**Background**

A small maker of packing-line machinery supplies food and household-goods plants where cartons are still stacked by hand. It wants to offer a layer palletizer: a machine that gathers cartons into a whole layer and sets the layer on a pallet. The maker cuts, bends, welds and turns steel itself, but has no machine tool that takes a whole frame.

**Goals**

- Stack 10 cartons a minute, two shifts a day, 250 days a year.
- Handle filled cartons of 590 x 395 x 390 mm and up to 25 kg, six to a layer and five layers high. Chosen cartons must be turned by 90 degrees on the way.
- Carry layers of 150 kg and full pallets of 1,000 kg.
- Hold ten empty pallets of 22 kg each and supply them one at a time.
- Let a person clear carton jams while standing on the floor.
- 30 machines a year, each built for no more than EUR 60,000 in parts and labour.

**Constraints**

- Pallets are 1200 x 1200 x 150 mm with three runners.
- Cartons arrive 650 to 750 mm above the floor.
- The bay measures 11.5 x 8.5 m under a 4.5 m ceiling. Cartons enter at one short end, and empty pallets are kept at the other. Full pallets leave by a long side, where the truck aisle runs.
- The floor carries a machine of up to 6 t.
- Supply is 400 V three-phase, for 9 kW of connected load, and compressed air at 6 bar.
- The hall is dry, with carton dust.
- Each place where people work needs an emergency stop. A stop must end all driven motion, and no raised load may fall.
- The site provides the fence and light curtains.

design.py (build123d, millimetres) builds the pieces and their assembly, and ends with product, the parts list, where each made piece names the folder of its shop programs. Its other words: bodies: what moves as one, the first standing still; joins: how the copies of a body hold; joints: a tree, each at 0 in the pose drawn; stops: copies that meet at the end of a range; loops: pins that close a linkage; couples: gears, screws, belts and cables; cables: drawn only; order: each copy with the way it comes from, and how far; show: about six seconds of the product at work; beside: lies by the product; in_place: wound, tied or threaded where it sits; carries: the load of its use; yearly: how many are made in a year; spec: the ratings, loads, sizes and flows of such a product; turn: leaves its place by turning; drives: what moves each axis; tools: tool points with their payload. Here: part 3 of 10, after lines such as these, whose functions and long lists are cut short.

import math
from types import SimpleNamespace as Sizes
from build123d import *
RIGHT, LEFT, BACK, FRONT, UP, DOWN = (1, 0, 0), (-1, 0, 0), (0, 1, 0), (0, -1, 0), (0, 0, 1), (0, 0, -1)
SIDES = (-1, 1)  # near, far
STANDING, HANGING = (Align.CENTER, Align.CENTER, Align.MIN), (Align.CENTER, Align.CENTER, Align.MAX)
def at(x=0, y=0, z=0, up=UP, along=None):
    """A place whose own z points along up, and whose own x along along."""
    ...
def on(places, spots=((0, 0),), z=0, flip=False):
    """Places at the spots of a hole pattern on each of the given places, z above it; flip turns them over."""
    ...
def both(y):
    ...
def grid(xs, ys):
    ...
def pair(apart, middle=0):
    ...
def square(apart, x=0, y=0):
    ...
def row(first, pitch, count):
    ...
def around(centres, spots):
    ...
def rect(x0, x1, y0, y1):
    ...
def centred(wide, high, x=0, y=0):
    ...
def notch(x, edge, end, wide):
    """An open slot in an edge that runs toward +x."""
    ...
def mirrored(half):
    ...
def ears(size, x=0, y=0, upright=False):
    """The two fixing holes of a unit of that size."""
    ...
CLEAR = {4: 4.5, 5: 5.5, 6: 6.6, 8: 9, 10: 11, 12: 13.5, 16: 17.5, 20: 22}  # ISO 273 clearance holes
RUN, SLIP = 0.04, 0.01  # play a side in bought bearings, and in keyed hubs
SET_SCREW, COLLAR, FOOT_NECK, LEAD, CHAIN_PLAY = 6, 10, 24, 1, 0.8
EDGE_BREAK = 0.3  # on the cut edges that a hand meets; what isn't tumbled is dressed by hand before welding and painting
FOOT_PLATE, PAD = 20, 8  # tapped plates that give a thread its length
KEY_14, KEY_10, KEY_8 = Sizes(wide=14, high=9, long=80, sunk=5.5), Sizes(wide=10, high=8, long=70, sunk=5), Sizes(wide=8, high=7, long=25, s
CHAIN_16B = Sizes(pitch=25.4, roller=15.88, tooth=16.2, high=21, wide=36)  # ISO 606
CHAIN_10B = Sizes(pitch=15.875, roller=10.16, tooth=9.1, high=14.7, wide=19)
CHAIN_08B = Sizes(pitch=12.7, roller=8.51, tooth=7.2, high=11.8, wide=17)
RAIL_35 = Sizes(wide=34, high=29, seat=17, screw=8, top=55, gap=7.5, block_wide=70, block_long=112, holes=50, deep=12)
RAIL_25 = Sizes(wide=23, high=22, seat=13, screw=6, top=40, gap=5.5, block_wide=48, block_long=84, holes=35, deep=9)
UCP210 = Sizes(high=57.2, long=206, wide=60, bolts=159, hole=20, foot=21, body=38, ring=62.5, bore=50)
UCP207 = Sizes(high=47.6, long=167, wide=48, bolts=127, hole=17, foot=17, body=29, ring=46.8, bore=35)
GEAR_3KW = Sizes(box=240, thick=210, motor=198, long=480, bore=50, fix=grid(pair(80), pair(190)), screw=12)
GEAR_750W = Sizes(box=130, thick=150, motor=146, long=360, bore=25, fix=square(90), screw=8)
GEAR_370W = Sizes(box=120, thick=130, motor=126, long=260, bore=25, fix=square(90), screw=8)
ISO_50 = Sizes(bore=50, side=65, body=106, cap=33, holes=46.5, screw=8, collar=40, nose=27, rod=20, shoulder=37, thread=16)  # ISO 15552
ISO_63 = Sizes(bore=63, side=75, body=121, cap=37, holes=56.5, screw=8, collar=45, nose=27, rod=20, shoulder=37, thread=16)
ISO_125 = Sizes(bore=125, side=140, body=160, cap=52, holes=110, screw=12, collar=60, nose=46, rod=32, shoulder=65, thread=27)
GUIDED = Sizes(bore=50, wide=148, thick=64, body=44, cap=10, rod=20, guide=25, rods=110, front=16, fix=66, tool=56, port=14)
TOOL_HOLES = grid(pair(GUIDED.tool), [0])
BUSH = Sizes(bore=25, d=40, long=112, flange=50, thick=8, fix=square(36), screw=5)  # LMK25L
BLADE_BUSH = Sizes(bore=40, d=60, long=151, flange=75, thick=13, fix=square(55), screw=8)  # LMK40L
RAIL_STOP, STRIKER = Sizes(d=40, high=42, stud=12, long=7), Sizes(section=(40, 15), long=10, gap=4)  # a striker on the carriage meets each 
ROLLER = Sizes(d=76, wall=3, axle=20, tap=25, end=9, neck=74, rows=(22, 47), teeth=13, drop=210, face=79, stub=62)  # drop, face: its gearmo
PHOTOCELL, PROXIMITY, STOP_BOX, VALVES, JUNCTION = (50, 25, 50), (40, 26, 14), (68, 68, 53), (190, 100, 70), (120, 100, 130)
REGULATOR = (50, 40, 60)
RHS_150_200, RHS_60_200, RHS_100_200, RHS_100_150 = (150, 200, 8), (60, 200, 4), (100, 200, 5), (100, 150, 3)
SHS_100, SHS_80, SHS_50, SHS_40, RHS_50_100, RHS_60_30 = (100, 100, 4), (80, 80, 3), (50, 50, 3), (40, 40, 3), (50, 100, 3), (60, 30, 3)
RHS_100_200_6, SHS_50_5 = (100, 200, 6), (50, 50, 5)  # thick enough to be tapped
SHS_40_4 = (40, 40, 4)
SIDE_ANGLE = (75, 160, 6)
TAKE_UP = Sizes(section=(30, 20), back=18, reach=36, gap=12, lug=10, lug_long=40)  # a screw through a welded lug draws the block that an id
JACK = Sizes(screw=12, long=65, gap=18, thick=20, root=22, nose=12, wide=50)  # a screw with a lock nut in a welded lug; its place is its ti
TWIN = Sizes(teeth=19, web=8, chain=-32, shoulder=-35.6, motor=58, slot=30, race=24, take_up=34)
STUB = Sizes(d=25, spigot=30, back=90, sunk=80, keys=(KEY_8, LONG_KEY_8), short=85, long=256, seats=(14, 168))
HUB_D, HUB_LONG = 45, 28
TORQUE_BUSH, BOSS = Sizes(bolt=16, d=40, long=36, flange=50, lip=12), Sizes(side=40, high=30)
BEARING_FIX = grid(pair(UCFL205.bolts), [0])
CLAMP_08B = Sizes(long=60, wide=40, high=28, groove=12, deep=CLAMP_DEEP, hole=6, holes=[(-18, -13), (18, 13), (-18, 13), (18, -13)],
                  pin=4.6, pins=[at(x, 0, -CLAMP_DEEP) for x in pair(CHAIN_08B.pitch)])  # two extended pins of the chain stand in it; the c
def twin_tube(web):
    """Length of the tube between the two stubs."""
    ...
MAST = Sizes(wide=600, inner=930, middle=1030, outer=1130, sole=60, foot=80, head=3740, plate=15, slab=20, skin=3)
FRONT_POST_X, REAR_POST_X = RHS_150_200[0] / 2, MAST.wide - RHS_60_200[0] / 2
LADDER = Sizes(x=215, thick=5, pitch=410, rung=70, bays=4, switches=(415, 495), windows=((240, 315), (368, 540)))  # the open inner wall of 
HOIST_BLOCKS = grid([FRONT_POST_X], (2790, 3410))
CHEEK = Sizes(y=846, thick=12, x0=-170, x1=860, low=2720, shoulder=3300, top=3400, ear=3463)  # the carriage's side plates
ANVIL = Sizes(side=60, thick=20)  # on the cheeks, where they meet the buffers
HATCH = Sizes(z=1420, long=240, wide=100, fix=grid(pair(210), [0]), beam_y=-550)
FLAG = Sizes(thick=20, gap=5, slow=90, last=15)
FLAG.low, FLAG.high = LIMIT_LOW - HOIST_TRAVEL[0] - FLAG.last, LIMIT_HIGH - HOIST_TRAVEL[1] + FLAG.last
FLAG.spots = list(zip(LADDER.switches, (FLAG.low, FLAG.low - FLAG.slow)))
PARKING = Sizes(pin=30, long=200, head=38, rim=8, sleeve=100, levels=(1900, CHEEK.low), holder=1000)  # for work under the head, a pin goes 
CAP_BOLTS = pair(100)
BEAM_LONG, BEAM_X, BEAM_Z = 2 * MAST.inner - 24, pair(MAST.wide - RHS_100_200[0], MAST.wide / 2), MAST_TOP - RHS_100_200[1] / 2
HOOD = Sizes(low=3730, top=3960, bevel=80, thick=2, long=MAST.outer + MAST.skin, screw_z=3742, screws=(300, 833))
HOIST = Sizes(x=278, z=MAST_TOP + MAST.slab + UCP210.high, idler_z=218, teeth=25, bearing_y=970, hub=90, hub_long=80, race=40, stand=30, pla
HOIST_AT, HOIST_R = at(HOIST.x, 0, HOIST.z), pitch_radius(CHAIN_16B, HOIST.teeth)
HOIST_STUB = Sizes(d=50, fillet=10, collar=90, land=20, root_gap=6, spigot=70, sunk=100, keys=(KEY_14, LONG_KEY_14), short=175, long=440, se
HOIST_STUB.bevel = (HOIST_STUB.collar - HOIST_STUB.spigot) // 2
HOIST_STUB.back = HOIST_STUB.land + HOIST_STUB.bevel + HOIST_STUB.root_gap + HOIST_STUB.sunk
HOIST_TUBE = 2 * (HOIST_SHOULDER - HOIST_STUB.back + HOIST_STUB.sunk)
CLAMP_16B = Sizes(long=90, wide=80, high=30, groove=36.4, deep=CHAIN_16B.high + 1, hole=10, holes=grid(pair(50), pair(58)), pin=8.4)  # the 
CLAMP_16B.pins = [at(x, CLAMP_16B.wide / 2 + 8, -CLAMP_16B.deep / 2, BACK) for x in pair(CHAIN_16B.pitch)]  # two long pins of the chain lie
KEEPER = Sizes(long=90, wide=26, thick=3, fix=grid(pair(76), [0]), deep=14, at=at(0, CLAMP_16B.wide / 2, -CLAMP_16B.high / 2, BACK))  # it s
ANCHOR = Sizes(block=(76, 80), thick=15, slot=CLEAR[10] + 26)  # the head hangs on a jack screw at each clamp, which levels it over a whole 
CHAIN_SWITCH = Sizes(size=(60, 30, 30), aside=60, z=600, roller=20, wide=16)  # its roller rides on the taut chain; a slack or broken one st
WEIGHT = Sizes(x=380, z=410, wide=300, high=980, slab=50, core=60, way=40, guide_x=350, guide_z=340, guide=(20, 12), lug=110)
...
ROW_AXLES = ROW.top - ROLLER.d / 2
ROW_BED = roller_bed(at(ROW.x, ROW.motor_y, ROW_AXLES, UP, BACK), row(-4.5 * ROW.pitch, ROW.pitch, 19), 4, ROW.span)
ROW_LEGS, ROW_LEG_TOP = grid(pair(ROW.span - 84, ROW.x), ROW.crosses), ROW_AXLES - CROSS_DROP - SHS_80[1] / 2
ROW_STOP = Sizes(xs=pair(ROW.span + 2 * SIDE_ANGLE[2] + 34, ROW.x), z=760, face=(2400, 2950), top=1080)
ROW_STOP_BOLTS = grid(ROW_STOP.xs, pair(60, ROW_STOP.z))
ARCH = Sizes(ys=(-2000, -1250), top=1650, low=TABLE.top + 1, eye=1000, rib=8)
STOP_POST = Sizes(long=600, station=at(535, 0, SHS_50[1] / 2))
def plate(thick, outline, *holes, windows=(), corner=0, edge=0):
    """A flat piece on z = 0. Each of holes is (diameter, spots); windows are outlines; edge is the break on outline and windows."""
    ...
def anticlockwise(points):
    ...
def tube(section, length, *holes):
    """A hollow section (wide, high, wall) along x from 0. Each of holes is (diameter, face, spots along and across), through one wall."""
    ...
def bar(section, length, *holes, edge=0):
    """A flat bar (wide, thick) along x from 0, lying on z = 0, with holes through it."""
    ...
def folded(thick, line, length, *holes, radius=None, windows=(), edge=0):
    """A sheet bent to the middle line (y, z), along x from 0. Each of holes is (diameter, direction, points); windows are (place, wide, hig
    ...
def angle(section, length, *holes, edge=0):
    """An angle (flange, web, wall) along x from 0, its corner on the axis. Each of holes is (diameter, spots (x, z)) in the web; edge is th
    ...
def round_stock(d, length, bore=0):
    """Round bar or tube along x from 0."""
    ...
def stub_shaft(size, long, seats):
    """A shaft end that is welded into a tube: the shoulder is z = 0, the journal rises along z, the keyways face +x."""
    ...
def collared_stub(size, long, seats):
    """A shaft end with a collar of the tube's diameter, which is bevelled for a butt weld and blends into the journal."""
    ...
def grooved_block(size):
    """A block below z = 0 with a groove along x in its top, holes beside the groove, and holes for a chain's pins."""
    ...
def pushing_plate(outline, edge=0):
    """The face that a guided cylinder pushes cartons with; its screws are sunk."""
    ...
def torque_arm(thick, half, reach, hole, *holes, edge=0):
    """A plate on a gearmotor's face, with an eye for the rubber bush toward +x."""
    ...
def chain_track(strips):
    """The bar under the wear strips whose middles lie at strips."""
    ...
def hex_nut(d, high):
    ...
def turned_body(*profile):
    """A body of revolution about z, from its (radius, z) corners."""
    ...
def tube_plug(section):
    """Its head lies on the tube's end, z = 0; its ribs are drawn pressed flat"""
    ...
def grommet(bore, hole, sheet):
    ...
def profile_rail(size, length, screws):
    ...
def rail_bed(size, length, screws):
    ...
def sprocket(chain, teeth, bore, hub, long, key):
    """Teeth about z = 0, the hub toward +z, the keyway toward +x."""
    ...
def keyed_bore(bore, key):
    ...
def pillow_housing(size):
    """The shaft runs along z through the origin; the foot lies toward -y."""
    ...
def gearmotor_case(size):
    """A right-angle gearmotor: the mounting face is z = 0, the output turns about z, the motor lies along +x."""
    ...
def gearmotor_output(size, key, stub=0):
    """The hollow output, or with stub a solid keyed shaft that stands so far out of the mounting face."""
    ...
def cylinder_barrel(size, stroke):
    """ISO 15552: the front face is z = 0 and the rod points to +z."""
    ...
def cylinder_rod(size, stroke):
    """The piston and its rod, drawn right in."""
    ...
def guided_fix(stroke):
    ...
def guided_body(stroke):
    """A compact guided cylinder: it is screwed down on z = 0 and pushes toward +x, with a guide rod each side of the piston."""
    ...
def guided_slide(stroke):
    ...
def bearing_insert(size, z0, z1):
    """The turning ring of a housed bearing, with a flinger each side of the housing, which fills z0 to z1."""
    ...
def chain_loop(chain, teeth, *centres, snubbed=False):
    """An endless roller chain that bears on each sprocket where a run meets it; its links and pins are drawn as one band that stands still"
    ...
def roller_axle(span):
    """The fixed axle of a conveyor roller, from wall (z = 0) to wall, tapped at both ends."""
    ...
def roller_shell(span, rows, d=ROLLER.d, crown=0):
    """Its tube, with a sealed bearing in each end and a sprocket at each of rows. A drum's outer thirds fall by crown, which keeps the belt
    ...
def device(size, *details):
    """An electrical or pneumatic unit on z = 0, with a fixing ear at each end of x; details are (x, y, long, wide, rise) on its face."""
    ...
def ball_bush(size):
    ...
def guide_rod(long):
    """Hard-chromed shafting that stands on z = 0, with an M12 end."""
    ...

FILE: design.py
def make_chain_switch():
    axis = HOIST.x - HOIST_R + (CHAIN_16B.high + CHAIN_SWITCH.roller) / 2 - RHS_150_200[0]
    with BuildPart() as piece:
        add(device(CHAIN_SWITCH.size, (0, 0, 24, 24, 26)))
        with Locations(at(0, CHAIN_SWITCH.aside, axis, BACK)):
            Cylinder(4, CHAIN_SWITCH.aside, align=HANGING)
            Cylinder(CHAIN_SWITCH.roller / 2, CHAIN_SWITCH.wide)
    return piece.part


def make_pin_sleeve():
    return tube(SHS_40_4, PARKING.sleeve)


def make_parking_pin():
    r, head = PARKING.pin / 2, PARKING.head / 2
    return turned_body((0, -PARKING.long), (r - 2, -PARKING.long), (r, 4 - PARKING.long), (r, 0), (head, 0), (head, PARKING.rim), (0, PARKING.rim))


def make_weight_slab():
    with BuildPart() as piece:
        add(plate(WEIGHT.slab, rect(*pair(WEIGHT.wide), 0, WEIGHT.high)))
        with Locations(*[at(WEIGHT.guide_x - WEIGHT.x + x, end, WEIGHT.slab / 2, BACK) for x, _ in SHOE.screws for end in (0, WEIGHT.high)]):
            Cylinder(4, 2 * SHOE.deep, mode=Mode.SUBTRACT)
    return piece.part


def make_weight_core():
    return plate(WEIGHT.core, rect(*pair((WEIGHT.wide - WEIGHT.way) / 2), 0, WEIGHT.high))


def make_weight_lug():
    return plate(ANCHOR_THICK, rect(CLAMP_16B.long / 2 - WEIGHT.lug, CLAMP_16B.long / 2, *pair(CLAMP_16B.wide)), (CLEAR[10], CLAMP_16B.holes))


def make_weight_shoe():
    guide, half = MAST.outer - MAST.middle - WEIGHT.guide[1] - SHOE_Y, SHOE.wide / 2
    toe = guide + SHOE.lap
    outline = [(half, -SHOE.heel), (-half, -SHOE.heel), (-half, toe), *notch(0, toe, guide - SHOE.play, WEIGHT.guide[0] + SHOE.play), (half, toe)]
    return plate(SHOE.thick, outline, windows=[centred(CLEAR[8], SHOE.slot, *screw) for screw in SHOE.screws])


def make_weight_rest():
    return tube(SHS_50_5, WEIGHT_REST.top - MAST.foot, (6, FRONT, [(30, 0)]))


def make_hoist_chain_clamp():
    with BuildPart() as piece:
        add(grooved_block(CLAMP_16B))
        with Locations(*on(KEEPER.at, KEEPER.fix)):
            Cylinder(2.5, KEEPER.deep, align=HANGING, mode=Mode.SUBTRACT)
    return piece.part


def make_pin_keeper():
    return plate(KEEPER.thick, centred(KEEPER.long, KEEPER.wide), (CLEAR[5], KEEPER.fix), corner=3)


def make_top_beam():
    hatch, hood = (BEAM_LONG / 2 + HATCH.beam_y, 0), [(BEAM_LONG / 2 + side * y, HOOD.screw_z - BEAM_Z) for y in HOOD.screws for side in SIDES]
    return tube(RHS_100_200, BEAM_LONG, (5, BACK, hood + around([hatch], HATCH.fix)), (25, BACK, [hatch]), (5, FRONT, hood))


def make_soffit():
    return plate(2, centred(MAST.wide - 2 * RHS_100_200[0], BEAM_LONG))


def make_bearing_deck():
    return plate(MAST.slab, rect(0, MAST.wide, -300, MAST.outer + MAST.skin - MAST.middle), (CLEAR[16], grid((FRONT_POST_X, REAR_POST_X), CAP_BOLTS)),
                 (16, grid(pair(UCP210.bolts, HOIST.x), [HOIST.bearing_y - MAST.middle])), windows=[centred(244, 56, HOIST.x)])


def make_hoist_motor_plate(edge=EDGE_BREAK):
    return torque_arm(HOIST.plate, GEAR_3KW.box / 2, HOIST.arm, 70, (CLEAR[12], [(y, x) for x, y in GEAR_3KW.fix]), edge=edge)


def make_torque_lug():
    return plate(MAST.slab, rect(-35, 35, -UCP210.high, 30), (TORQUE_BUSH.bolt, [(0, 0)]))


def make_hoist_tube():
    return round_stock(HOIST_STUB.collar, HOIST_TUBE, HOIST_STUB.spigot)


def make_hoist_short_stub():
    return collared_stub(HOIST_STUB, HOIST_STUB.short, HOIST_STUB.seats[:1])


def make_hoist_long_stub():
    return collared_stub(HOIST_STUB, HOIST_STUB.long, HOIST_STUB.seats)


def make_hoist_bearing():
    return pillow_housing(UCP210)


def make_hoist_bearing_ring():
    return bearing_insert(UCP210, *pair(UCP210.body))


def make_hoist_sprocket():
    return sprocket(CHAIN_16B, HOIST.teeth, HOIST_STUB.d, HOIST.hub, HOIST.hub_long, KEY_14)


def make_hoist_chain():
    return chain_loop(CHAIN_16B, HOIST.teeth, (0, 0), (HOIST.z - HOIST.idler_z, 0))


def make_hoist_gearmotor():
    return gearmotor_case(GEAR_3KW)


def make_hoist_gearmotor_output():
    return gearmotor_output(GEAR_3KW, KEY_14)


def hood_line(out):
    """The hood's section, out from its inner face."""
    half, top = MAST.wide / 2 + out, HOOD.top - HOOD.low - HOOD.thick + out
    return mirrored([(half, 0), (half, top - HOOD.bevel), (half - HOOD.bevel, top)])


def make_hood(edge=EDGE_BREAK):
    screws = [(x, y, HOOD.screw_z - HOOD.low) for x, y in grid(HOOD.screws, pair(MAST.wide + HOOD.thick))]
    return folded(HOOD.thick, hood_line(HOOD.thick / 2), HOOD.long, (CLEAR[5], BACK, screws), edge=edge)  # in two lengths for the brake


def make_hood_end(edge=EDGE_BREAK):
    return plate(HOOD.thick, hood_line(HOOD.thick), corner=4, edge=edge)


def beam_crown(x0, x1, drop=0):
    """The stepped top edge of a side beam, from x1 back to x0."""
    return [(x1, HEAD.deep - drop), (HEAD.step[1], HEAD.deep - drop), (HEAD.step[0], HEAD.nose_deep - drop), (x0, HEAD.nose_deep - drop)]


def make_head_web(edge=EDGE_BREAK):
    keel, shaft = CHEEK.low + SHS_100[1] - HEAD.low, [(APRON.shaft, APRON.axis)]
    outline = [(HEAD.nose, 0), *notch(APRON.shaft, 0, APRON.axis + 20, TWIN.slot), (60, 0), (120, keel), (CHEEK.x1, keel), (CHEEK.x1, 0), (HEAD.tail, 0), *beam_crown(HEAD.nose, HEAD.tail)]
    return plate(TWIN.web, outline, (6, APRON_RAIL_SCREWS), (CLEAR[12], around(shaft, BEARING_FIX)), (RAIL_STOP.stud, APRON_STOPS),
                 (5, around(APRON_SWITCHES, ears(PROXIMITY)) + APRON_GUIDES.screws + ears(PHOTOCELL, *GAP_EYE.spot, upright=True)), (14, [*APRON_SWITCHES, GAP_EYE.lead]),
                 windows=[centred(30, 90, LOOM.nose, LOOM.first + 30), centred(TWIN.take_up, CLEAR[12], *APRON_IDLER[0]), centred(GUIDED.wide + 6, GUIDED.thick + 4, PADDLE.x, PADDLE.shelf + GUIDED.thick / 2)], edge=edge)


def make_head_top_flange(edge=EDGE_BREAK):
    return plate(HEAD.flange, rect(HEAD.step[1], HEAD.tail, *pair(FLANGE_WIDE)), (5, ears(VALVES, HEAD_UNITS_X) + ears(JUNCTION, HEAD_UNITS_X) + ears(REGULATOR, REGULATOR_X)), windows=[centred(36, 110, LOOM.slot)], edge=edge)


def make_head_bottom_flange(edge=EDGE_BREAK):
    return plate(HEAD.flange, rect(APRON.shaft + 30, HEAD.tail, *pair(FLANGE_WIDE)), (5, around(grid(HEAD_EYES, [-EYE_OUT]), ears(PHOTOCELL))), (14, grid(HEAD_EYES, [-EYE_OUT])),
                 windows=[centred(100, FLANGE_WIDE - 20, PADDLE.x)], edge=edge)


def make_nose_top(edge=EDGE_BREAK):
    return folded(3, [(HEAD.step[1] - 4, HEAD.deep + 2), *beam_crown(HEAD.nose, 0, 1.5)[2:]], FLANGE_WIDE, (CLEAR[6], UP, [(FLANGE_WIDE / 2, HANDLE.x + x, HEAD.nose_deep) for x, _ in HANDLE.fix]), edge=edge)


def make_short_nose_top(edge=EDGE_BREAK):
    return folded(3, [(HEAD.step[1] - 4, HEAD.deep + 2), *beam_crown(HEAD.motor_bay, 0, 1.5)[2:]], FLANGE_WIDE, edge=edge)


def make_nose_wall(edge=EDGE_BREAK):
    return plate(HEAD.wall, rect(*both(CHEEK.y + HEAD.cover), -END.z, HEAD.nose_deep - END.z), (ISO_50.collar + 0.5, [(0, 0)]), (CLEAR[8], square(ISO_50.holes)),
                 (BUSH.bore + 3, GUIDE_RODS), (5, around(GUIDE_RODS, BUSH.fix)), (36, [(0, LOOM.first + 6 - END.z)]), edge=edge)


def make_cover_post():
    return plate(8, rect(-20, 20, HEAD.flange, HEAD.deep - HEAD.flange), (8, grid([0], (*COVER.screws, COVER.bolt))))


def make_cover_strip():
    return plate(HEM.section[1], centred(HEM.long, HEM.section[0]), (6, grid(HEM.screws, [0])))


def make_near_cover(edge=EDGE_BREAK):
    return plate(HEAD.cover, [(HEAD.nose, 0), (CHEEK.x0 - 2, 0), *beam_crown(HEAD.nose, CHEEK.x0 - 2)],
                 (CLEAR[8], grid(COVER.posts, COVER.screws) + grid(COVER.posts[1:], [COVER.bolt])), (CLEAR[6], HEM_SCREWS), (80, [COVER.grommet]), (10, [COVER.lead]), edge=edge)


def make_far_cover(edge=EDGE_BREAK):
    return plate(HEAD.cover, [(HEAD.motor_bay, 0), (CHEEK.x0 - 2, 0), *beam_crown(HEAD.motor_bay, CHEEK.x0 - 2)], (CLEAR[8], grid(COVER.posts, COVER.screws)), (CLEAR[6], HEM_SCREWS), edge=edge)


def make_grommet():
    return turned_body((14, -3), (46, -3), (46, 0), (40, 0), (40, 2), (48, 2), (46, 7), (14, 5))


def make_lead_grommet():
    return grommet(5, 10, HEAD.cover)


def make_tail_side(edge=EDGE_BREAK):
    return plate(TAIL_CAP.sheet, rect(CHEEK.x1, HEAD.tail, -90, HEAD.deep), (TAIL_CAP.hole, APRON_IDLER), windows=[TAIL_SLOT], edge=edge)


def make_tail_end(edge=EDGE_BREAK):
    """The holes let a key reach the take-up screw."""
    wide = CHEEK.y - HEAD.web
    return plate(3, centred(wide, HEAD.deep), (20, grid(both(wide / 2 - TWIN.web - TAKE_UP.section[1] / 2), [APRON.axis - HEAD.deep / 2])), edge=edge)


def make_tail_cap():
    r, sheet = TAIL_CAP.hole / 2, TAIL_CAP.sheet
    return turned_body((0, sheet), (r - 1.5, sheet), (r - 1.5, -4), (r - 0.5, -4), (r + 0.6, 0), (r, 0), (r, sheet), (r + 5, sheet), (r + 3, sheet + 2), (0, sheet + 2))


def make_carriage_cheek(edge=EDGE_BREAK):
    outline = [(0, CHEEK.low), (CHEEK.x1, CHEEK.low), (CHEEK.x1, CHEEK.top), (240, CHEEK.top), (130, CHEEK.ear), (20, CHEEK.ear), (20, CHEEK.shoulder), (CHEEK.x0, CHEEK.shoulder), (CHEEK.x0, HEAD.low)]
    keeper = [(CARRIAGE_CLAMP_AT[0].position.X - CLAMP_16B.high / 2, CHEEK.shoulder - HEAD.low + z) for z, _ in KEEPER.fix]  # a driver reaches its screws
    return plate(CHEEK.thick, around([(0, -HEAD.low)], outline), (CLEAR[8], around(HOIST_BLOCKS, square(RAIL_35.holes, 0, -HEAD.low))), (16, keeper), edge=edge)


def make_buffer_anvil():
    return plate(ANVIL.thick, centred(ANVIL.side, ANVIL.side))


def make_carriage_beam():
    return tube(SHS_100, 2 * CHEEK.y, (8, DOWN, [(100, 0)]))


def make_chain_arm():
    root, half = MAST.middle - CHEEK.y - CHEEK.thick, ANCHOR.block[0] / 2 + JACK.gap
    return plate(ANCHOR_THICK, mirrored([(half, -50), (half, 45), (90, root)]), windows=[centred(ANCHOR.slot, ANCHOR_THICK, *hole) for hole in CLAMP_16B.holes])


def make_anchor_block():
    return plate(ANCHOR.thick, centred(*ANCHOR.block), (CLEAR[10], CLAMP_16B.holes))


def make_cylinder_shelf():
    return plate(8, rect(PADDLE.y - CHEEK.y + 5, PADDLE.y - HEAD_FLANGE[0], -80, 80), (CLEAR[8], guided_fix(PADDLE.stroke)))


def make_limit_flag():
    return plate(FLAG.thick, rect(0, MAST.inner - LADDER.thick - PROXIMITY[2] - FLAG.gap - CHEEK.y - CHEEK.thick, 0, FLAG.high - FLAG.low + FLAG.slow))


def make_gate_riser():
    return tube(SHS_50, UCP207.long)


def make_gate_bearing_pad():
    return bar(GATE_PAD, UCP207.long, (12, grid(pair(UCP207.bolts, UCP207.long / 2), [0])))


def make_apron_rail():
    return profile_rail(RAIL_25, APRON_RAIL.long, APRON_RAIL.screws)


def make_apron_rail_bed():
    return rail_bed(RAIL_25, APRON_RAIL.long, APRON_RAIL.screws)


def make_apron_deck(edge=EDGE_BREAK):
    return plate(APRON.thick, rect(APRON.x0, APRON.x1, *both(APRON_Y)), edge=edge)


def make_apron_rib():
    return tube(RHS_60_30, 2 * APRON_Y, (6, DOWN, [(100, 0)]))


def make_apron_side(edge=EDGE_BREAK):
    low, top = APRON.top - APRON.thick - RHS_60_30[1] - HEAD.low, APRON.axis + 35
    outline = [(APRON.x0, low + 25), (-40, low), (APRON.x1, low), (APRON.x1, 10), (940, 10), (910, top), (70, top), (0, 10), (APRON.x0, 10)]
    return plate(APRON.side, outline, (CLEAR[6], around(APRON_BLOCKS, square(RAIL_25.holes)) + around(APRON_CLAMP, CLAMP_08B.holes)), edge=edge)


def make_wide_shaft_tube():
    return round_stock(40, twin_tube(HEAD.web), STUB.spigot)


def make_apron_chain():
    return chain_loop(CHAIN_08B, TWIN.teeth, (0, 0), (APRON.idler - APRON.shaft, 0))


def make_end_cylinder():
    return cylinder_barrel(ISO_50, END.stroke)


def make_end_cylinder_rod():
    return cylinder_rod(ISO_50, END.stroke)


def make_yoke():
    return bar(END.bar, END.bar_long, (ISO_50.thread, [(END.bar_long / 2, 0)]), (12, around([(END.bar_long / 2, 0)], GUIDE_RODS)))


def make_end_plate(edge=EDGE_BREAK):
    return plate(4, centred(END.wide, END.high), corner=10, edge=edge)


def make_end_guide_rod():
    return guide_rod(END.rod)


def make_side_plate(edge=EDGE_BREAK):
    return pushing_plate(centred(PADDLE.long, PADDLE.high), edge=edge)


def make_gate_shaft():
    return round_stock(GATE.tube, GATE_TUBE, GATE_STUB.spigot)


def make_gate_stub():
    return stub_shaft(GATE_STUB, GATE_STUB.long, GATE_STUB.seats)


def make_gate_flap(edge=EDGE_BREAK):
    return plate(GATE.thick, rect(0, GATE.flap, *pair(END.wide)), corner=10, edge=edge)


def make_gate_arm(edge=EDGE_BREAK):
    low, tip = GATE.thick - GATE.offset, GATE.flap - 30
    return plate(GATE.arm, [(low, -14), (-14, low), (tip, low), (tip, low + 10), (14, -low), (-14, -low), (low, 14)], (GATE.tube + 0.2, [(0, 0)]), edge=edge)


def make_gate_lever(edge=EDGE_BREAK):
    arm = math.hypot(GATE.throw, GATE.throw)
    return plate(GATE.lever, [(-55, -55), (45, -55), (arm + 24, -22), (arm + 24, 22), (45, 55), (-55, 55)], (GATE.hub + 0.3, [(0, 0)]), (12, [(arm, 0)]), corner=20, edge=edge)


def make_gate_hub():
    with BuildPart() as piece:
        Cylinder(GATE.hub / 2, GATE.hub_long, align=STANDING)
        Hole(UCP207.bore / 2 + RUN)
        chamfer(piece.edges().group_by(Axis.Z)[-1], LEAD)
        extrude(keyed_bore(UCP207.bore, KEY_10), amount=GATE.hub_long, mode=Mode.SUBTRACT)
        with Locations(at(0, 0, GATE.hub_long / 4, BACK)):  # set screw
            Cylinder(SET_SCREW / 2, GATE.hub, align=STANDING, mode=Mode.SUBTRACT)
    return piece.part


def make_gate_bearing():
    return pillow_housing(UCP207)


def make_gate_bearing_ring():
    return bearing_insert(UCP207, *pair(UCP207.body))


def make_gate_cylinder():
    back = -ISO_63.body - GATE_STROKE
    with BuildPart() as piece:
        add(cylinder_barrel(ISO_63, GATE_STROKE))
        with Locations((0, 0, back)):
            Box(CLEVIS.eye, 30, GATE.tail, align=HANGING)
        with Locations(at(0, 0, back - GATE.tail, RIGHT)):
            Cylinder(17, CLEVIS.eye)
            Cylinder(8.05, CLEVIS.eye, mode=Mode.SUBTRACT)
    return piece.part


def make_gate_cylinder_rod():
    with BuildPart() as piece:
        add(cylinder_rod(ISO_63, GATE_STROKE))
        with Locations((0, 0, GATE.reach)):
            Cylinder(11, GATE.reach - ISO_63.shoulder - 5, align=HANGING)
        with Locations(at(0, 0, GATE.reach, RIGHT)):
            Cylinder(21, GATE.eye)
            Cylinder(8.05, GATE.eye, mode=Mode.SUBTRACT)
    return piece.part


def shoulder_screw(long):
    """ISO 7379, 16 mm: the shoulder seats on z = 0."""
    with BuildPart() as piece:
        add(turned_body((0, -18), (6, -18), (6, 0), (8, 0), (8, long), (12, long), (12, long + 11), (0, long + 11)))
        with BuildSketch(Plane.XY.offset(long + 11)):
            RegularPolygon(4, 6, major_radius=False)
        extrude(amount=-6, mode=Mode.SUBTRACT)
    return piece.part


def make_pivot_screw():
    return shoulder_screw(CLEVIS.screw)


def make_eye_screw():
    return shoulder_screw(GATE.eye + 1)


def make_gate_bracket(edge=EDGE_BREAK):
    outline = [(-995, 120), (-265, 120), (-265, 295), (-335, 295), (-335, 195), (-910, 195), (-910, 303), (-995, 303)]
    return plate(GATE_BRACKET, outline, (CLEAR[8], grid(COVER.posts[1:], [COVER.bolt])), corner=8, edge=edge)


def make_clevis_boss():
    return bar(CLEVIS.boss, CLEVIS.long, (12, [(CLEVIS.long / 2, 0)]))


def make_clevis_cheek():
    return angle(CLEVIS.angle, CLEVIS.long, (16.5, [(CLEVIS.long / 2, CLEVIS.back)]))


def make_stack_photocell():
    with BuildPart() as piece:
        add(device(PHOTOCELL))
        with Locations((0, -PHOTOCELL[1] / 2, 35)):  # lens
            Box(16, 6, 16)
    return piece.part


def make_side_photocell():
    return make_stack_photocell()


def make_handle():
    half = HANDLE.long / 2
    with BuildPart() as piece:
        with BuildSketch(Plane.XZ) as side:
            Polygon(*mirrored([(half - 20, HANDLE.high - 20), (half - 20, 0), (half + 28, 0), (half + 28, 6), (half, 6), (half, HANDLE.high)]), align=None)
            fillet(side.vertices().group_by(Axis.Y)[-1], 16)
        extrude(amount=13, both=True)
        with Locations(*HANDLE.fix):
            Cylinder(CLEAR[6] / 2, 6, align=STANDING, mode=Mode.SUBTRACT)
    return piece.part


def make_junction_box():
    return device(JUNCTION)


def bed_side(bed, drop=SIDE_RISE, *more):
    return angle(SIDE_ANGLE, bed.long, (CLEAR[12], grid(bed.holes, [drop])), *more, edge=EDGE_BREAK)


def drive_chain(pitch):
    return chain_loop(CHAIN_10B, ROLLER.teeth, (pitch / 2, -ROLLER.drop), (0, 0), (pitch, 0))


def pallet_side(bed, eye):
    return bed_side(bed, SIDE_RISE, (6, [(bed.long / 2 + eye - x, SIDE_RISE - z) for x, z in EYE_MOUNT.fix]))


def make_stack_side():
    return pallet_side(STACK_BED, EYE_MOUNT.xs[0])


def make_exit_side():
    return pallet_side(EXIT_BED, EYE_MOUNT.xs[1])


def make_exit_stop():
    return tube(SHS_80, EXIT_STOP.long)


def make_nip_bar():
    return bar(NIP_BAR.section, NIP_BAR.long)


def make_cross_cap():
    return plate(3, rect(SIDE_ANGLE[1] - SIDE_RISE, CROSS_DROP + SHS_80[1] / 2, *pair(SHS_80[0])))


def make_pallet_bed_cross():
    return tube(SHS_80, PALLET_SPAN, (6, DOWN, [(300, 0)]))


def make_bed_shoe():
    return plate(CROSS_LOW - BASE.top, SEAT.outline, (CLEAR[12], SEAT.bolts))


def make_short_leg():
    return tube(SHS_80, CROSS_LOW - LEG_FOOT)


def make_drive_hanger(edge=EDGE_BREAK):
    half, face, shaft = (HANGER.wide - HANGER.thick) / 2, ROLLER.face - HANGER.thick / 2, HANGER.long - HANGER.top - ROLLER.drop
    return folded(HANGER.thick, mirrored([(half, 0), (half, face)]), HANGER.long, (50, UP, [(shaft, 0, face)]),
                  (5, BACK, [(z + HANGER.long - HANGER.top, y, HANGER.screw_y) for z, y in grid(HANGER.screws, both(half))]), radius=6,
                  windows=[(at(shaft + x, y, face), HANGER.slot, CLEAR[8]) for x, y in GEAR_750W.fix], edge=edge)


def make_drive_guard(edge=EDGE_BREAK):
    half, low = HANGER.wide / 2 + 1, SIDE_RISE - SIDE_ANGLE[1] - HANGER.guard
    mesh = [(x - ROLLER.drop - low, y, -20) for x, y in grid(row(-48, 16, 7), row(-48, 16, 7)) if math.hypot(x, y) < 60]
    with BuildPart() as piece:
        add(folded(2, mirrored([(half, 50), (half, -20)]), HANGER.guard, (10, UP, mesh),
                   (CLEAR[5], BACK, [(z - low, y, HANGER.screw_y) for z, y in grid(HANGER.screws, both(half))]), edge=edge))
        if edge:
            chamfer([rim for rim in piece.edges().filter_by(Plane.XY) if rim.is_closed], edge)
    return piece.part


def make_pallet_roller():
    return roller_shell(PALLET_SPAN, ROLLER.rows)


def make_pallet_roller_axle():
    return roller_axle(PALLET_SPAN)


def make_pallet_loop_chain():
    return chain_loop(CHAIN_10B, ROLLER.teeth, (0, 0), (PALLET_PITCH, 0))


def make_pallet_drive_chain():
    return drive_chain(PALLET_PITCH)


def make_bed_gearmotor():
    return gearmotor_case(GEAR_750W)


def make_bed_gearmotor_output():
    return gearmotor_output(GEAR_750W, KEY_8, ROLLER.stub)


def make_sprocket_10b():
    return sprocket(CHAIN_10B, ROLLER.teeth, STUB.d, HUB_D, HUB_LONG, KEY_8)


def make_photocell_mount():
    outline = [(90, -55), (90, 45), (-65, 45), (-65, 200), (-105, 200), (-105, -55)]
    return plate(EYE_MOUNT.thick, outline, (CLEAR[6], EYE_MOUNT.fix), (5, ears(PHOTOCELL, *EYE_MOUNT.eye, upright=True)), (34, [(0, 0)]), corner=6)


def make_transfer_web(edge=EDGE_BREAK):
    top = TRANSFER.rise + FEED.top
    half = [(TWIN.slot / 2, 20), (TWIN.slot / 2, -135), (100, -135), (POP_UP.y + 60, 85), (TRANSFER.idler + 45, top - 60), (TRANSFER.idler + 45, top)]
    return plate(TWIN.web, mirrored(half), (CLEAR[12], BEARING_FIX + TRANSFER_IDLERS), windows=[centred(TWIN.take_up, CLEAR[12], *TRANSFER_SNUB[0])], edge=edge)


def make_transfer_tie():
    return bar(TRANSFER.tie, 2 * STRAND.web, (CLEAR[8], around([(STRAND.web, 0)], TOOL_HOLES)))


def make_pallet_stop():
    return plate(TWIN.web, [(0, -60), (15, -60), (30, 0), (30, 75), (0, 75)])  # rises with the transfer


def make_transfer_track():
    return chain_track([0])


def make_wear_strip():
    """Its edge y = 0 lies against the web."""
    wide, top = STRAND.track[0], WEAR_STRIP.floor + WEAR_STRIP.lip
    with BuildPart() as piece:
        with BuildSketch(Plane.YZ):
            Polygon(*anticlockwise([(0, 0), (0, top), *notch(-TWIN.chain, top, WEAR_STRIP.floor, WEAR_STRIP.groove), (wide, top), (wide, 0)]), align=None)
        extrude(amount=WEAR_STRIP.long / 2, both=True)
        with Locations(*WEAR_STRIP.screws):
            Hole(WEAR_STRIP.hole / 2)
    return piece.part


def make_strip_sleeve():
    bore, r, top = CLEAR[6] / 2, WEAR_STRIP.sleeve / 2, WEAR_STRIP.floor + WEAR_STRIP.lip
    return turned_body((bore, 0), (r, 0), (r, top), (r + 3, top), (r + 3, top + WEAR_STRIP.rim), (bore, top + WEAR_STRIP.rim))


def make_narrow_shaft_tube():
    return round_stock(40, twin_tube(STRAND.web), STUB.spigot)


def make_strand_gearmotor():
    return gearmotor_case(GEAR_370W)


def make_strand_gearmotor_output():
    return gearmotor_output(GEAR_370W, KEY_8)


def make_transfer_chain():
    return chain_loop(CHAIN_08B, TWIN.teeth, (0, 0), *TRANSFER_IDLERS[::-1], *TRANSFER_SNUB, snubbed=True)


def make_pop_up_cylinder():
    return guided_body(POP_UP.stroke)


def make_pop_up_cylinder_slide():
    return guided_slide(POP_UP.stroke)


def make_feed_head_web(edge=EDGE_BREAK):
    outline = [(-135, FEED.low), *notch(0, FEED.low, 20, TWIN.slot), (FEED.joint, FEED.low), (FEED.joint, FEED.top), (150, FEED.top), (130, 66), (-135, 66)]
    return plate(TWIN.web, outline, (CLEAR[12], BEARING_FIX), edge=edge)

def make_feed_tail_web(edge=EDGE_BREAK):
    return plate(TWIN.web, rect(FEED.joint, FEED.idler + 62, FEED.low, FEED.top), windows=[centred(TWIN.take_up, CLEAR[12], FEED.idler)], edge=edge)


def make_feed_track():
    return chain_track(FEED_STRIPS)


def make_feed_cross():
    return tube(SHS_80, 2 * FEED.guide_y + SHS_40[0])


def make_feed_leg():
    return tube(SHS_80, FEED.z + FEED.low - SHS_80[1] - LEG_FOOT)


def make_feed_guide_post():
    return tube(SHS_40, 90)


def make_feed_guide():
    return tube(SHS_40, FEED.guide_long)


def make_outer_feed_guide():
    return make_feed_guide()


def make_feed_flare(edge=EDGE_BREAK):
    line = [(FLARE.lap, 0), (0, 0), (-FLARE.long, -FLARE.out)]
    return plate(FLARE.thick, around([(0, SHS_40[0] / 2)], line) + around([(0, -SHS_40[0] / 2)], line[::-1]), edge=edge)


def make_feed_chain():
    return chain_loop(CHAIN_08B, TWIN.teeth, (0, 0), (FEED.idler, 0))


def make_pallet():
    pitch = (PALLET.side - PALLET.block) / 2
    with BuildPart() as piece:
        with BuildSketch():
            RectangleRounded(PALLET.side, PALLET.side, 40)
        extrude(amount=PALLET.high)
        with Locations(*[(0, y, 0) for y in pair(pitch)]):
            Box(PALLET.side, pitch - PALLET.block, PALLET.high - PALLET.deck, align=STANDING, mode=Mode.SUBTRACT)
        with Locations(*[(x, 0, PALLET.runner) for x in pair(pitch)]):
            Box(pitch - PALLET.block, PALLET.side, PALLET.high - PALLET.deck - PALLET.runner, align=STANDING, mode=Mode.SUBTRACT)
        with BuildSketch(Plane.XY.offset(PALLET.high)):  # open deck
            with Locations(*square(pitch)):
                with GridLocations(95, 95, 4, 4):
                    Rectangle(70, 70)
        extrude(amount=-PALLET.deck, mode=Mode.SUBTRACT)
    return piece.part


def make_magazine_post():
    box = [(AIR_BOX.low - LEG_FOOT + z, 0) for z in AIR_BOX.screws]
    hood = [(MAGAZINE.top + 30 - LEG_FOOT, 0)]
    return tube(RHS_100_200_6, MAGAZINE.top + 160 - LEG_FOOT, (6, BACK, [(LIFT_RAIL.z - LEG_FOOT + z, 0) for z in LIFT_RAIL.screws]), (6, UP, box + hood), (6, DOWN, box + hood))


def make_magazine_sole():
    return plate(FOOT_PLATE, centred(200, 100), (16, [(0, 0)]), corner=10)


def make_magazine_cross():
    return tube(SHS_100, 2 * MAGAZINE.inner, (8, DOWN, [(100, 0)]))


def make_magazine_leg():
    return tube(SHS_100, MAGAZINE.leg, (CLEAR[16], DOWN, [(60, 0)]))


def make_lift_seat():
    return plate(MAGAZINE.seat, rect(-80, MAGAZINE.x + 40 - MAGAZINE.cylinder_x, -100, 100), (CLEAR[12], square(ISO_125.holes)))


def make_magazine_hood(edge=EDGE_BREAK):
    half = RHS_100_200[1] / 2 + 1
    return folded(2, [(-half, 0), (-half, MAGAZINE.hood - 1), (half - 1, MAGAZINE.hood - 1)], MAGAZINE_HOOD_Y,
                  (CLEAR[6], BACK, [(x, -half, 30) for x in (MAGAZINE_HOOD_Y - MAGAZINE_POST_Y, MAGAZINE_POST_Y)]), edge=edge)  # too deep to bend as one channel


def make_magazine_hood_front(edge=EDGE_BREAK):
    return plate(2, rect(*both(MAGAZINE_HOOD_Y), 0, MAGAZINE.hood), (CLEAR[6], grid(both(MAGAZINE_POST_Y), [30])), edge=edge)


def make_magazine_hood_end():
    return plate(2, rect(*pair(RHS_100_200[1] + 4), 0, MAGAZINE.hood), corner=5)


def make_lift_rail():
    return profile_rail(RAIL_25, LIFT_RAIL.long, LIFT_RAIL.screws)


def make_lift_rail_bed():
    return rail_bed(RAIL_25, LIFT_RAIL.long, LIFT_RAIL.screws)


def make_lift_cylinder():
    return cylinder_barrel(ISO_125, MAGAZINE.stroke)


def make_lift_cylinder_rod():
    return cylinder_rod(ISO_125, MAGAZINE.stroke)


def make_rod_nut_m27():
    return hex_nut(ISO_125.thread, MAGAZINE.nut)


def make_fork_arm():
    return tube(RHS_100_150, FORK.x1 - FORK.x0)


def make_fork_back():
    return tube(RHS_100_150, 2 * FORK.y - RHS_100_150[0], (6, DOWN, [(100, 0)]))


def make_fork_arm_cap():
    return plate(3, centred(*RHS_100_150[:2]), corner=6)


def make_fork_cheek(edge=EDGE_BREAK):
    outline = [(-250, 0), (170, 0), (170, FORK.high - FORK.low), (-110, FORK.high - FORK.low), (-110, 340), (-250, 260)]
    return plate(FORK.cheek, outline, (CLEAR[6], around(FORK.blocks, square(RAIL_25.holes, 0, -FORK.low))), corner=10, edge=edge)


def make_finger_hanger():
    return plate(FORK.cheek, mirrored([(45, 0), (105, 80), (105, 270)]))


def make_pallet_lead():
    return plate(FORK.cheek, mirrored([(18, -190), (45, 0)]))


def make_finger_beam():
    """The large holes let a driver reach the rails' screws."""
    on_beam = lambda spots: [(PALLET.x - FORK.beam_x + y, FINGER.y - x - FORK.beam_y) for x, y in spots]
    access = grid([FINGER_RAIL.x + x for x in FINGER_RAIL.screws[:2]], pair(FINGER.apart))
    return bar(FORK.beam, FORK.beam_long, (CLEAR[8], on_beam(guided_fix(FINGER.stroke))), (16, on_beam(access)), edge=EDGE_BREAK)


def make_lift_lug():
    root = FORK_BACK - MAGAZINE.cylinder_x
    return plate(MAGAZINE.lug, [(root, -120), (0, -120), (40, -35), (40, 35), (0, 120), (root, 120)], (ISO_125.thread, [(0, 0)]))


def make_lug_gusset():
    reach = MAGAZINE.cylinder_x - FORK_BACK
    return plate(FORK.cheek, [(0, 0), (0, -105), (15, -105), (reach, -15), (reach, 0)])


def make_guide_packer():
    return bar(CORNER.packer, CORNER.leg - 20)


def make_corner_guide(edge=EDGE_BREAK):
    return folded(CORNER.thick, [(CORNER.leg, -CORNER.thick / 2), (-CORNER.thick / 2, -CORNER.thick / 2), (-CORNER.thick / 2, CORNER.leg)], CORNER.long, edge=edge)


def make_guide_flare():
    out = (CORNER.flare - 40) * math.tan(math.radians(CORNER.lean))
    return folded(CORNER.thick, [(-CORNER.thick / 2, 0), (-CORNER.thick / 2, 40), (-CORNER.thick / 2 - out, CORNER.flare)], CORNER.leg - 6)


def make_finger_bar(edge=EDGE_BREAK):
    seat, half = FINGER_LOW - GUIDED.thick / 2, FINGER.apart / 2
    return plate(FINGER.bar, mirrored([(half + 60, -28), (half + 60, seat), (half - 70, seat), (half - 90, 28)]), (CLEAR[8], TOOL_HOLES), edge=edge)


def make_finger():
    tip = GUIDED.front + FINGER.bar + FINGER.prong
    outline = [(x, y) for y, x in mirrored([(30, FINGER.tail), (60, 0), (60, tip - 25), (40, tip)])]
    return plate(FINGER.thick, outline, (CLEAR[6], square(RAIL_25.holes, FINGER.block)))


def make_finger_rail_pad():
    return bar(FINGER_RAIL.pad, FINGER_RAIL.long, (6, grid(FINGER_RAIL.screws, [0])))


def make_finger_rail():
    return profile_rail(RAIL_25, FINGER_RAIL.long, FINGER_RAIL.screws)


def make_air_cabinet(edge=EDGE_BREAK):
    half = AIR_BOX.wide / 2 - 1.5
    return folded(3, mirrored([(half, AIR_BOX.deep), (half, 1.5)]), AIR_BOX.high, (CLEAR[6], BACK, [(z, -half, 50) for z in AIR_BOX.screws]), (CLEAR[10], UP, [(*AIR_BOX.gauge, 1.5)]), edge=edge)


def make_air_cabinet_top(edge=EDGE_BREAK):
    return plate(3, rect(*pair(AIR_BOX.wide), 0, AIR_BOX.deep), corner=7, edge=edge)


def make_nut_m10():
    return hex_nut(10, 8.4)


def make_air_gauge():
    return turned_body((0, -15), (5, -15), (5, 0), (50, 0), (50, 28), (45, 28), (45, 24), (0, 24))


def make_gantry_post():
    return tube(SHS_100, GANTRY_LOW - LEG_FOOT)


def make_gantry_sill():
    return tube(SHS_100, GANTRY.posts[1] - GANTRY.posts[0] - SHS_100[0], (8, DOWN, [(100, 0)]))


def make_gantry_tie():
    return tube(SHS_80, 2 * GANTRY.y - SHS_100[0], (6, DOWN, [(100, 0)]))


def make_tie_flange():
    return plate(TIE.plain, centred(*TIE.flange), (CLEAR[12], TIE.bolts), corner=6)


def make_tie_beam():
    spare, across = RHS_60_200[0], Vector(TIE.run.X, -TIE.run.Y)
    with BuildPart() as piece:
        with Locations((-spare, 0, 0)):
            add(tube(RHS_60_200, TIE.run.length + 2 * spare, (8, DOWN, [(200, 0)])))
        split(bisect_by=Plane((0, 0, 0), z_dir=across))
        split(bisect_by=Plane((TIE.run.length, 0, 0), z_dir=-across))
    return piece.part


def make_gantry_beam():
    return tube(RHS_100_150, GANTRY.beam[1] - GANTRY.beam[0], *[(GANTRY.port, face, [(105, 15)]) for face in (FRONT, BACK)])


def make_station_pad():
    return plate(PAD, centred(110, 70), (5, ears(STOP_BOX)), corner=6)


def make_stop_post():
    return tube(SHS_50_5, STOP_POST.long, (5, UP, ears(STOP_BOX, STOP_POST.station.position.X)))


def make_stop_post_plug():
    return tube_plug(SHS_50_5)


def make_gantry_web(edge=EDGE_BREAK):
    low, top = pair(RHS_100_150[1])
    shaft = [(GANTRY.shaft, 0)]
    return plate(TWIN.web, [(GANTRY.x0, low), *notch(GANTRY.shaft, low, 20, TWIN.slot), (GANTRY.x1, low), (GANTRY.x1, top), (GANTRY.x0, top)],
                 (6, PUSHER_RAIL_SCREWS), (CLEAR[12], around(shaft, BEARING_FIX)), (RAIL_STOP.stud, PUSHER_STOPS), (5, around(PUSHER_SWITCHES, ears(PROXIMITY)) + PUSHER_GUIDES.screws),
                 windows=[centred(TWIN.take_up, CLEAR[12], GANTRY.idler)], edge=edge)


def make_gantry_end_beam():
    return tube(RHS_50_100, 2 * HEAD.web, (6, DOWN, [(100, 0)]))


def make_gantry_back_beam():
    return tube(RHS_50_100, 2 * (HEAD.web + TWIN.web))


def make_post_sole():
    return plate(FOOT_PLATE, centred(*SHS_100[:2]), (16, [(0, 0)]), corner=8)


def make_conduit_tray():
    return bar(TRAY.section, TRAY.long)


def make_conduit_arm(edge=EDGE_BREAK):
    low = PUSHER.deck + PUSHER.thick + SHS_80[1] - TRAY.eye[2]
    return plate(10, [(-300, low), (-250, low), (-250, -65), (25, -65), (25, 25), (-25, 25), (-50, -30), (-300, -30)], (TRAY.conduit + 1, [(0, 0)]), edge=edge)


def make_air_unit_stand():
    low = LEG_FOOT + 130 - AIR_UNIT_AT.position.Z
    return plate(AIR_STAND, mirrored([(30, low), (30, -50), (90, -25), (90, 25)]), (5, ears(AIR_UNIT)))


def make_air_service_unit():
    with BuildPart() as piece:
        add(device(AIR_UNIT))
        with Locations((0, 0, AIR_UNIT[2])):  # gauge
            Cylinder(32, 25, align=STANDING)
        with Locations(at(0, -20, AIR_UNIT[2] / 2, BACK)):  # filter bowl and regulator knob
            Cylinder(24, AIR_UNIT[1] + 120)
    return piece.part


def make_gusset():
    return plate(6, [(0, 0), (GANTRY.gusset, 0), (GANTRY.gusset, 15), (15, GANTRY.gusset), (0, GANTRY.gusset)])


def make_table_beam():
    return tube(SHS_80, TABLE.leg + 40 - GANTRY.posts[0] - 50)


def make_table_horn():
    return tube(SHS_80, GANTRY.posts[0] - 40 - TABLE.x0 - 10)


def make_table_leg():
    return tube(SHS_80, TABLE_BEAM_Z - 40 - LEG_FOOT - 130)


def make_layer_table(edge=EDGE_BREAK):
    return plate(TABLE.thick, rect(TABLE.x0, TABLE.x1, *both(TABLE.half)), edge=edge)


def make_table_guide(edge=EDGE_BREAK):
    return plate(4, [(TABLE.x0 + 40, 0), (TABLE.x1, 0), (TABLE.x1 - 60, 60), (TABLE.x0 + 40, 60)], edge=edge)


def make_pusher_rail():
    return profile_rail(RAIL_25, PUSHER_RAIL.long, PUSHER_RAIL.screws)


def make_pusher_rail_bed():
    return rail_bed(RAIL_25, PUSHER_RAIL.long, PUSHER_RAIL.screws)


def make_pusher_chain():
    return chain_loop(CHAIN_08B, TWIN.teeth, (0, 0), (GANTRY.shaft - GANTRY.idler, 0))


def make_trolley_deck(edge=EDGE_BREAK):
    return plate(PUSHER.thick, rect(*both(APRON_Y), -50, 190), (ISO_50.collar + 0.5, [(0, 0)]), (CLEAR[8], square(ISO_50.holes)), (BUSH_BED.seat, GUIDE_RODS), (BLADE_BUSH.screw, around(GUIDE_RODS, BLADE_BUSH.fix)), edge=edge)


def make_trolley_bridge(edge=EDGE_BREAK):
    return plate(PUSHER.thick, rect(*both(APRON_Y), -65, 95), (BUSH_BED.seat, GUIDE_RODS), (BLADE_BUSH.screw, around(GUIDE_RODS, BLADE_BUSH.fix)), windows=[rect(-37, 37, -37, 58)], edge=edge)


def make_trolley_beam():
    return tube(SHS_80, 2 * APRON_Y, (6, UP, [(100, 0)]))


def make_trolley_side():
    return plate(APRON.side, rect(PUSHER.x - 50, PUSHER.x + 235, PUSHER.deck - GANTRY.z, 70), (CLEAR[6], around(PUSHER_BLOCKS, square(RAIL_25.holes)) + around(PUSHER_CLAMP, CLAMP_08B.holes)))


def make_blade_cylinder():
    return cylinder_barrel(ISO_50, PUSHER.stroke)


def make_blade_cylinder_rod():
    return cylinder_rod(ISO_50, PUSHER.stroke)


def make_blade_bush():
    return ball_bush(BLADE_BUSH)


def make_bush_bed():
    with BuildPart() as piece:
        add(plate(BUSH_BED.thick, centred(BLADE_BUSH.flange, BLADE_BUSH.flange), (CLEAR[BLADE_BUSH.screw], BLADE_BUSH.fix), corner=5))
        Cylinder(BUSH_BED.seat / 2, PUSHER.thick, align=HANGING)
        Hole(BLADE_BUSH.d / 2 + SLIP)
    return piece.part


def make_blade_guide_rod():
    r = BLADE_BUSH.bore / 2
    return turned_body((0, PUSHER.rod_tap), (8, PUSHER.rod_tap), (8, 0), (r - LEAD, 0), (r, LEAD), (r, PUSHER.rod - LEAD), (r - LEAD, PUSHER.rod), (0, PUSHER.rod))


def make_blade_yoke():
    """The rods float 2 each way until their bolts are tightened, with the blade up."""
    middle = [(END.bar_long / 2, 0)]
    return bar(END.bar, END.bar_long, (ISO_50.thread, middle), (20, around(middle, GUIDE_RODS)))


def make_blade_arm(edge=EDGE_BREAK):
    root = PUSHER.x - PUSHER.blade - PUSHER.blade_thick
    return plate(8, [(0, PUSHER.blade_low + 20 - YOKE_LOW), (root + 30, -40), (root + 30, 0), (0, 0)], edge=edge)


def make_pusher_blade(edge=EDGE_BREAK):
    """Its edges are folded back to stiffen it"""
    half = PUSHER.blade_thick / 2
    return folded(PUSHER.blade_thick, mirrored([(PUSHER.blade_high / 2 - half, PUSHER.blade_lip), (PUSHER.blade_high / 2 - half, half)]), PUSHER.blade_wide, edge=edge)


def make_row_chain_side():
    return bed_side(ROW_BED)


def make_row_table_side():
    return bed_side(ROW_BED, ARCH.low - ROW_AXLES)


def make_row_cross():
    return tube(SHS_80, ROW.span, (6, DOWN, [(300, 0)]))


def make_row_leg():
    return tube(SHS_80, ROW_LEG_TOP - LEG_FOOT)


def make_row_tie():
    return plate(12, rect(-30, 30, ROW.crosses[1] + SHS_80[0] / 2 + GANTRY.y, 25), (CLEAR[20], [(0, 0)]))


def make_row_stretcher():
    return tube(SHS_50, ROW.span - 84 - SHS_80[0], (6, DOWN, [(100, 0)]))


def make_row_skirt(edge=EDGE_BREAK):
    return plate(2, rect(ROW.crosses[0] - 40, ROW.crosses[1] + 40, 490, ROW_LEG_TOP), edge=edge)


def make_row_stop(edge=EDGE_BREAK):
    (x0, x1), (a, b), low, rim = pair(ROW.span + 80, ROW.x), ROW_STOP.face, ROW_STOP.z - 50, TABLE.top
    return plate(6, [(x0, low), (x1, low), (x1, rim), (b, rim), (b, ROW_STOP.top), (a, ROW_STOP.top), (a, rim), (x0, rim)], (CLEAR[8], ROW_STOP_BOLTS), corner=8, edge=edge)
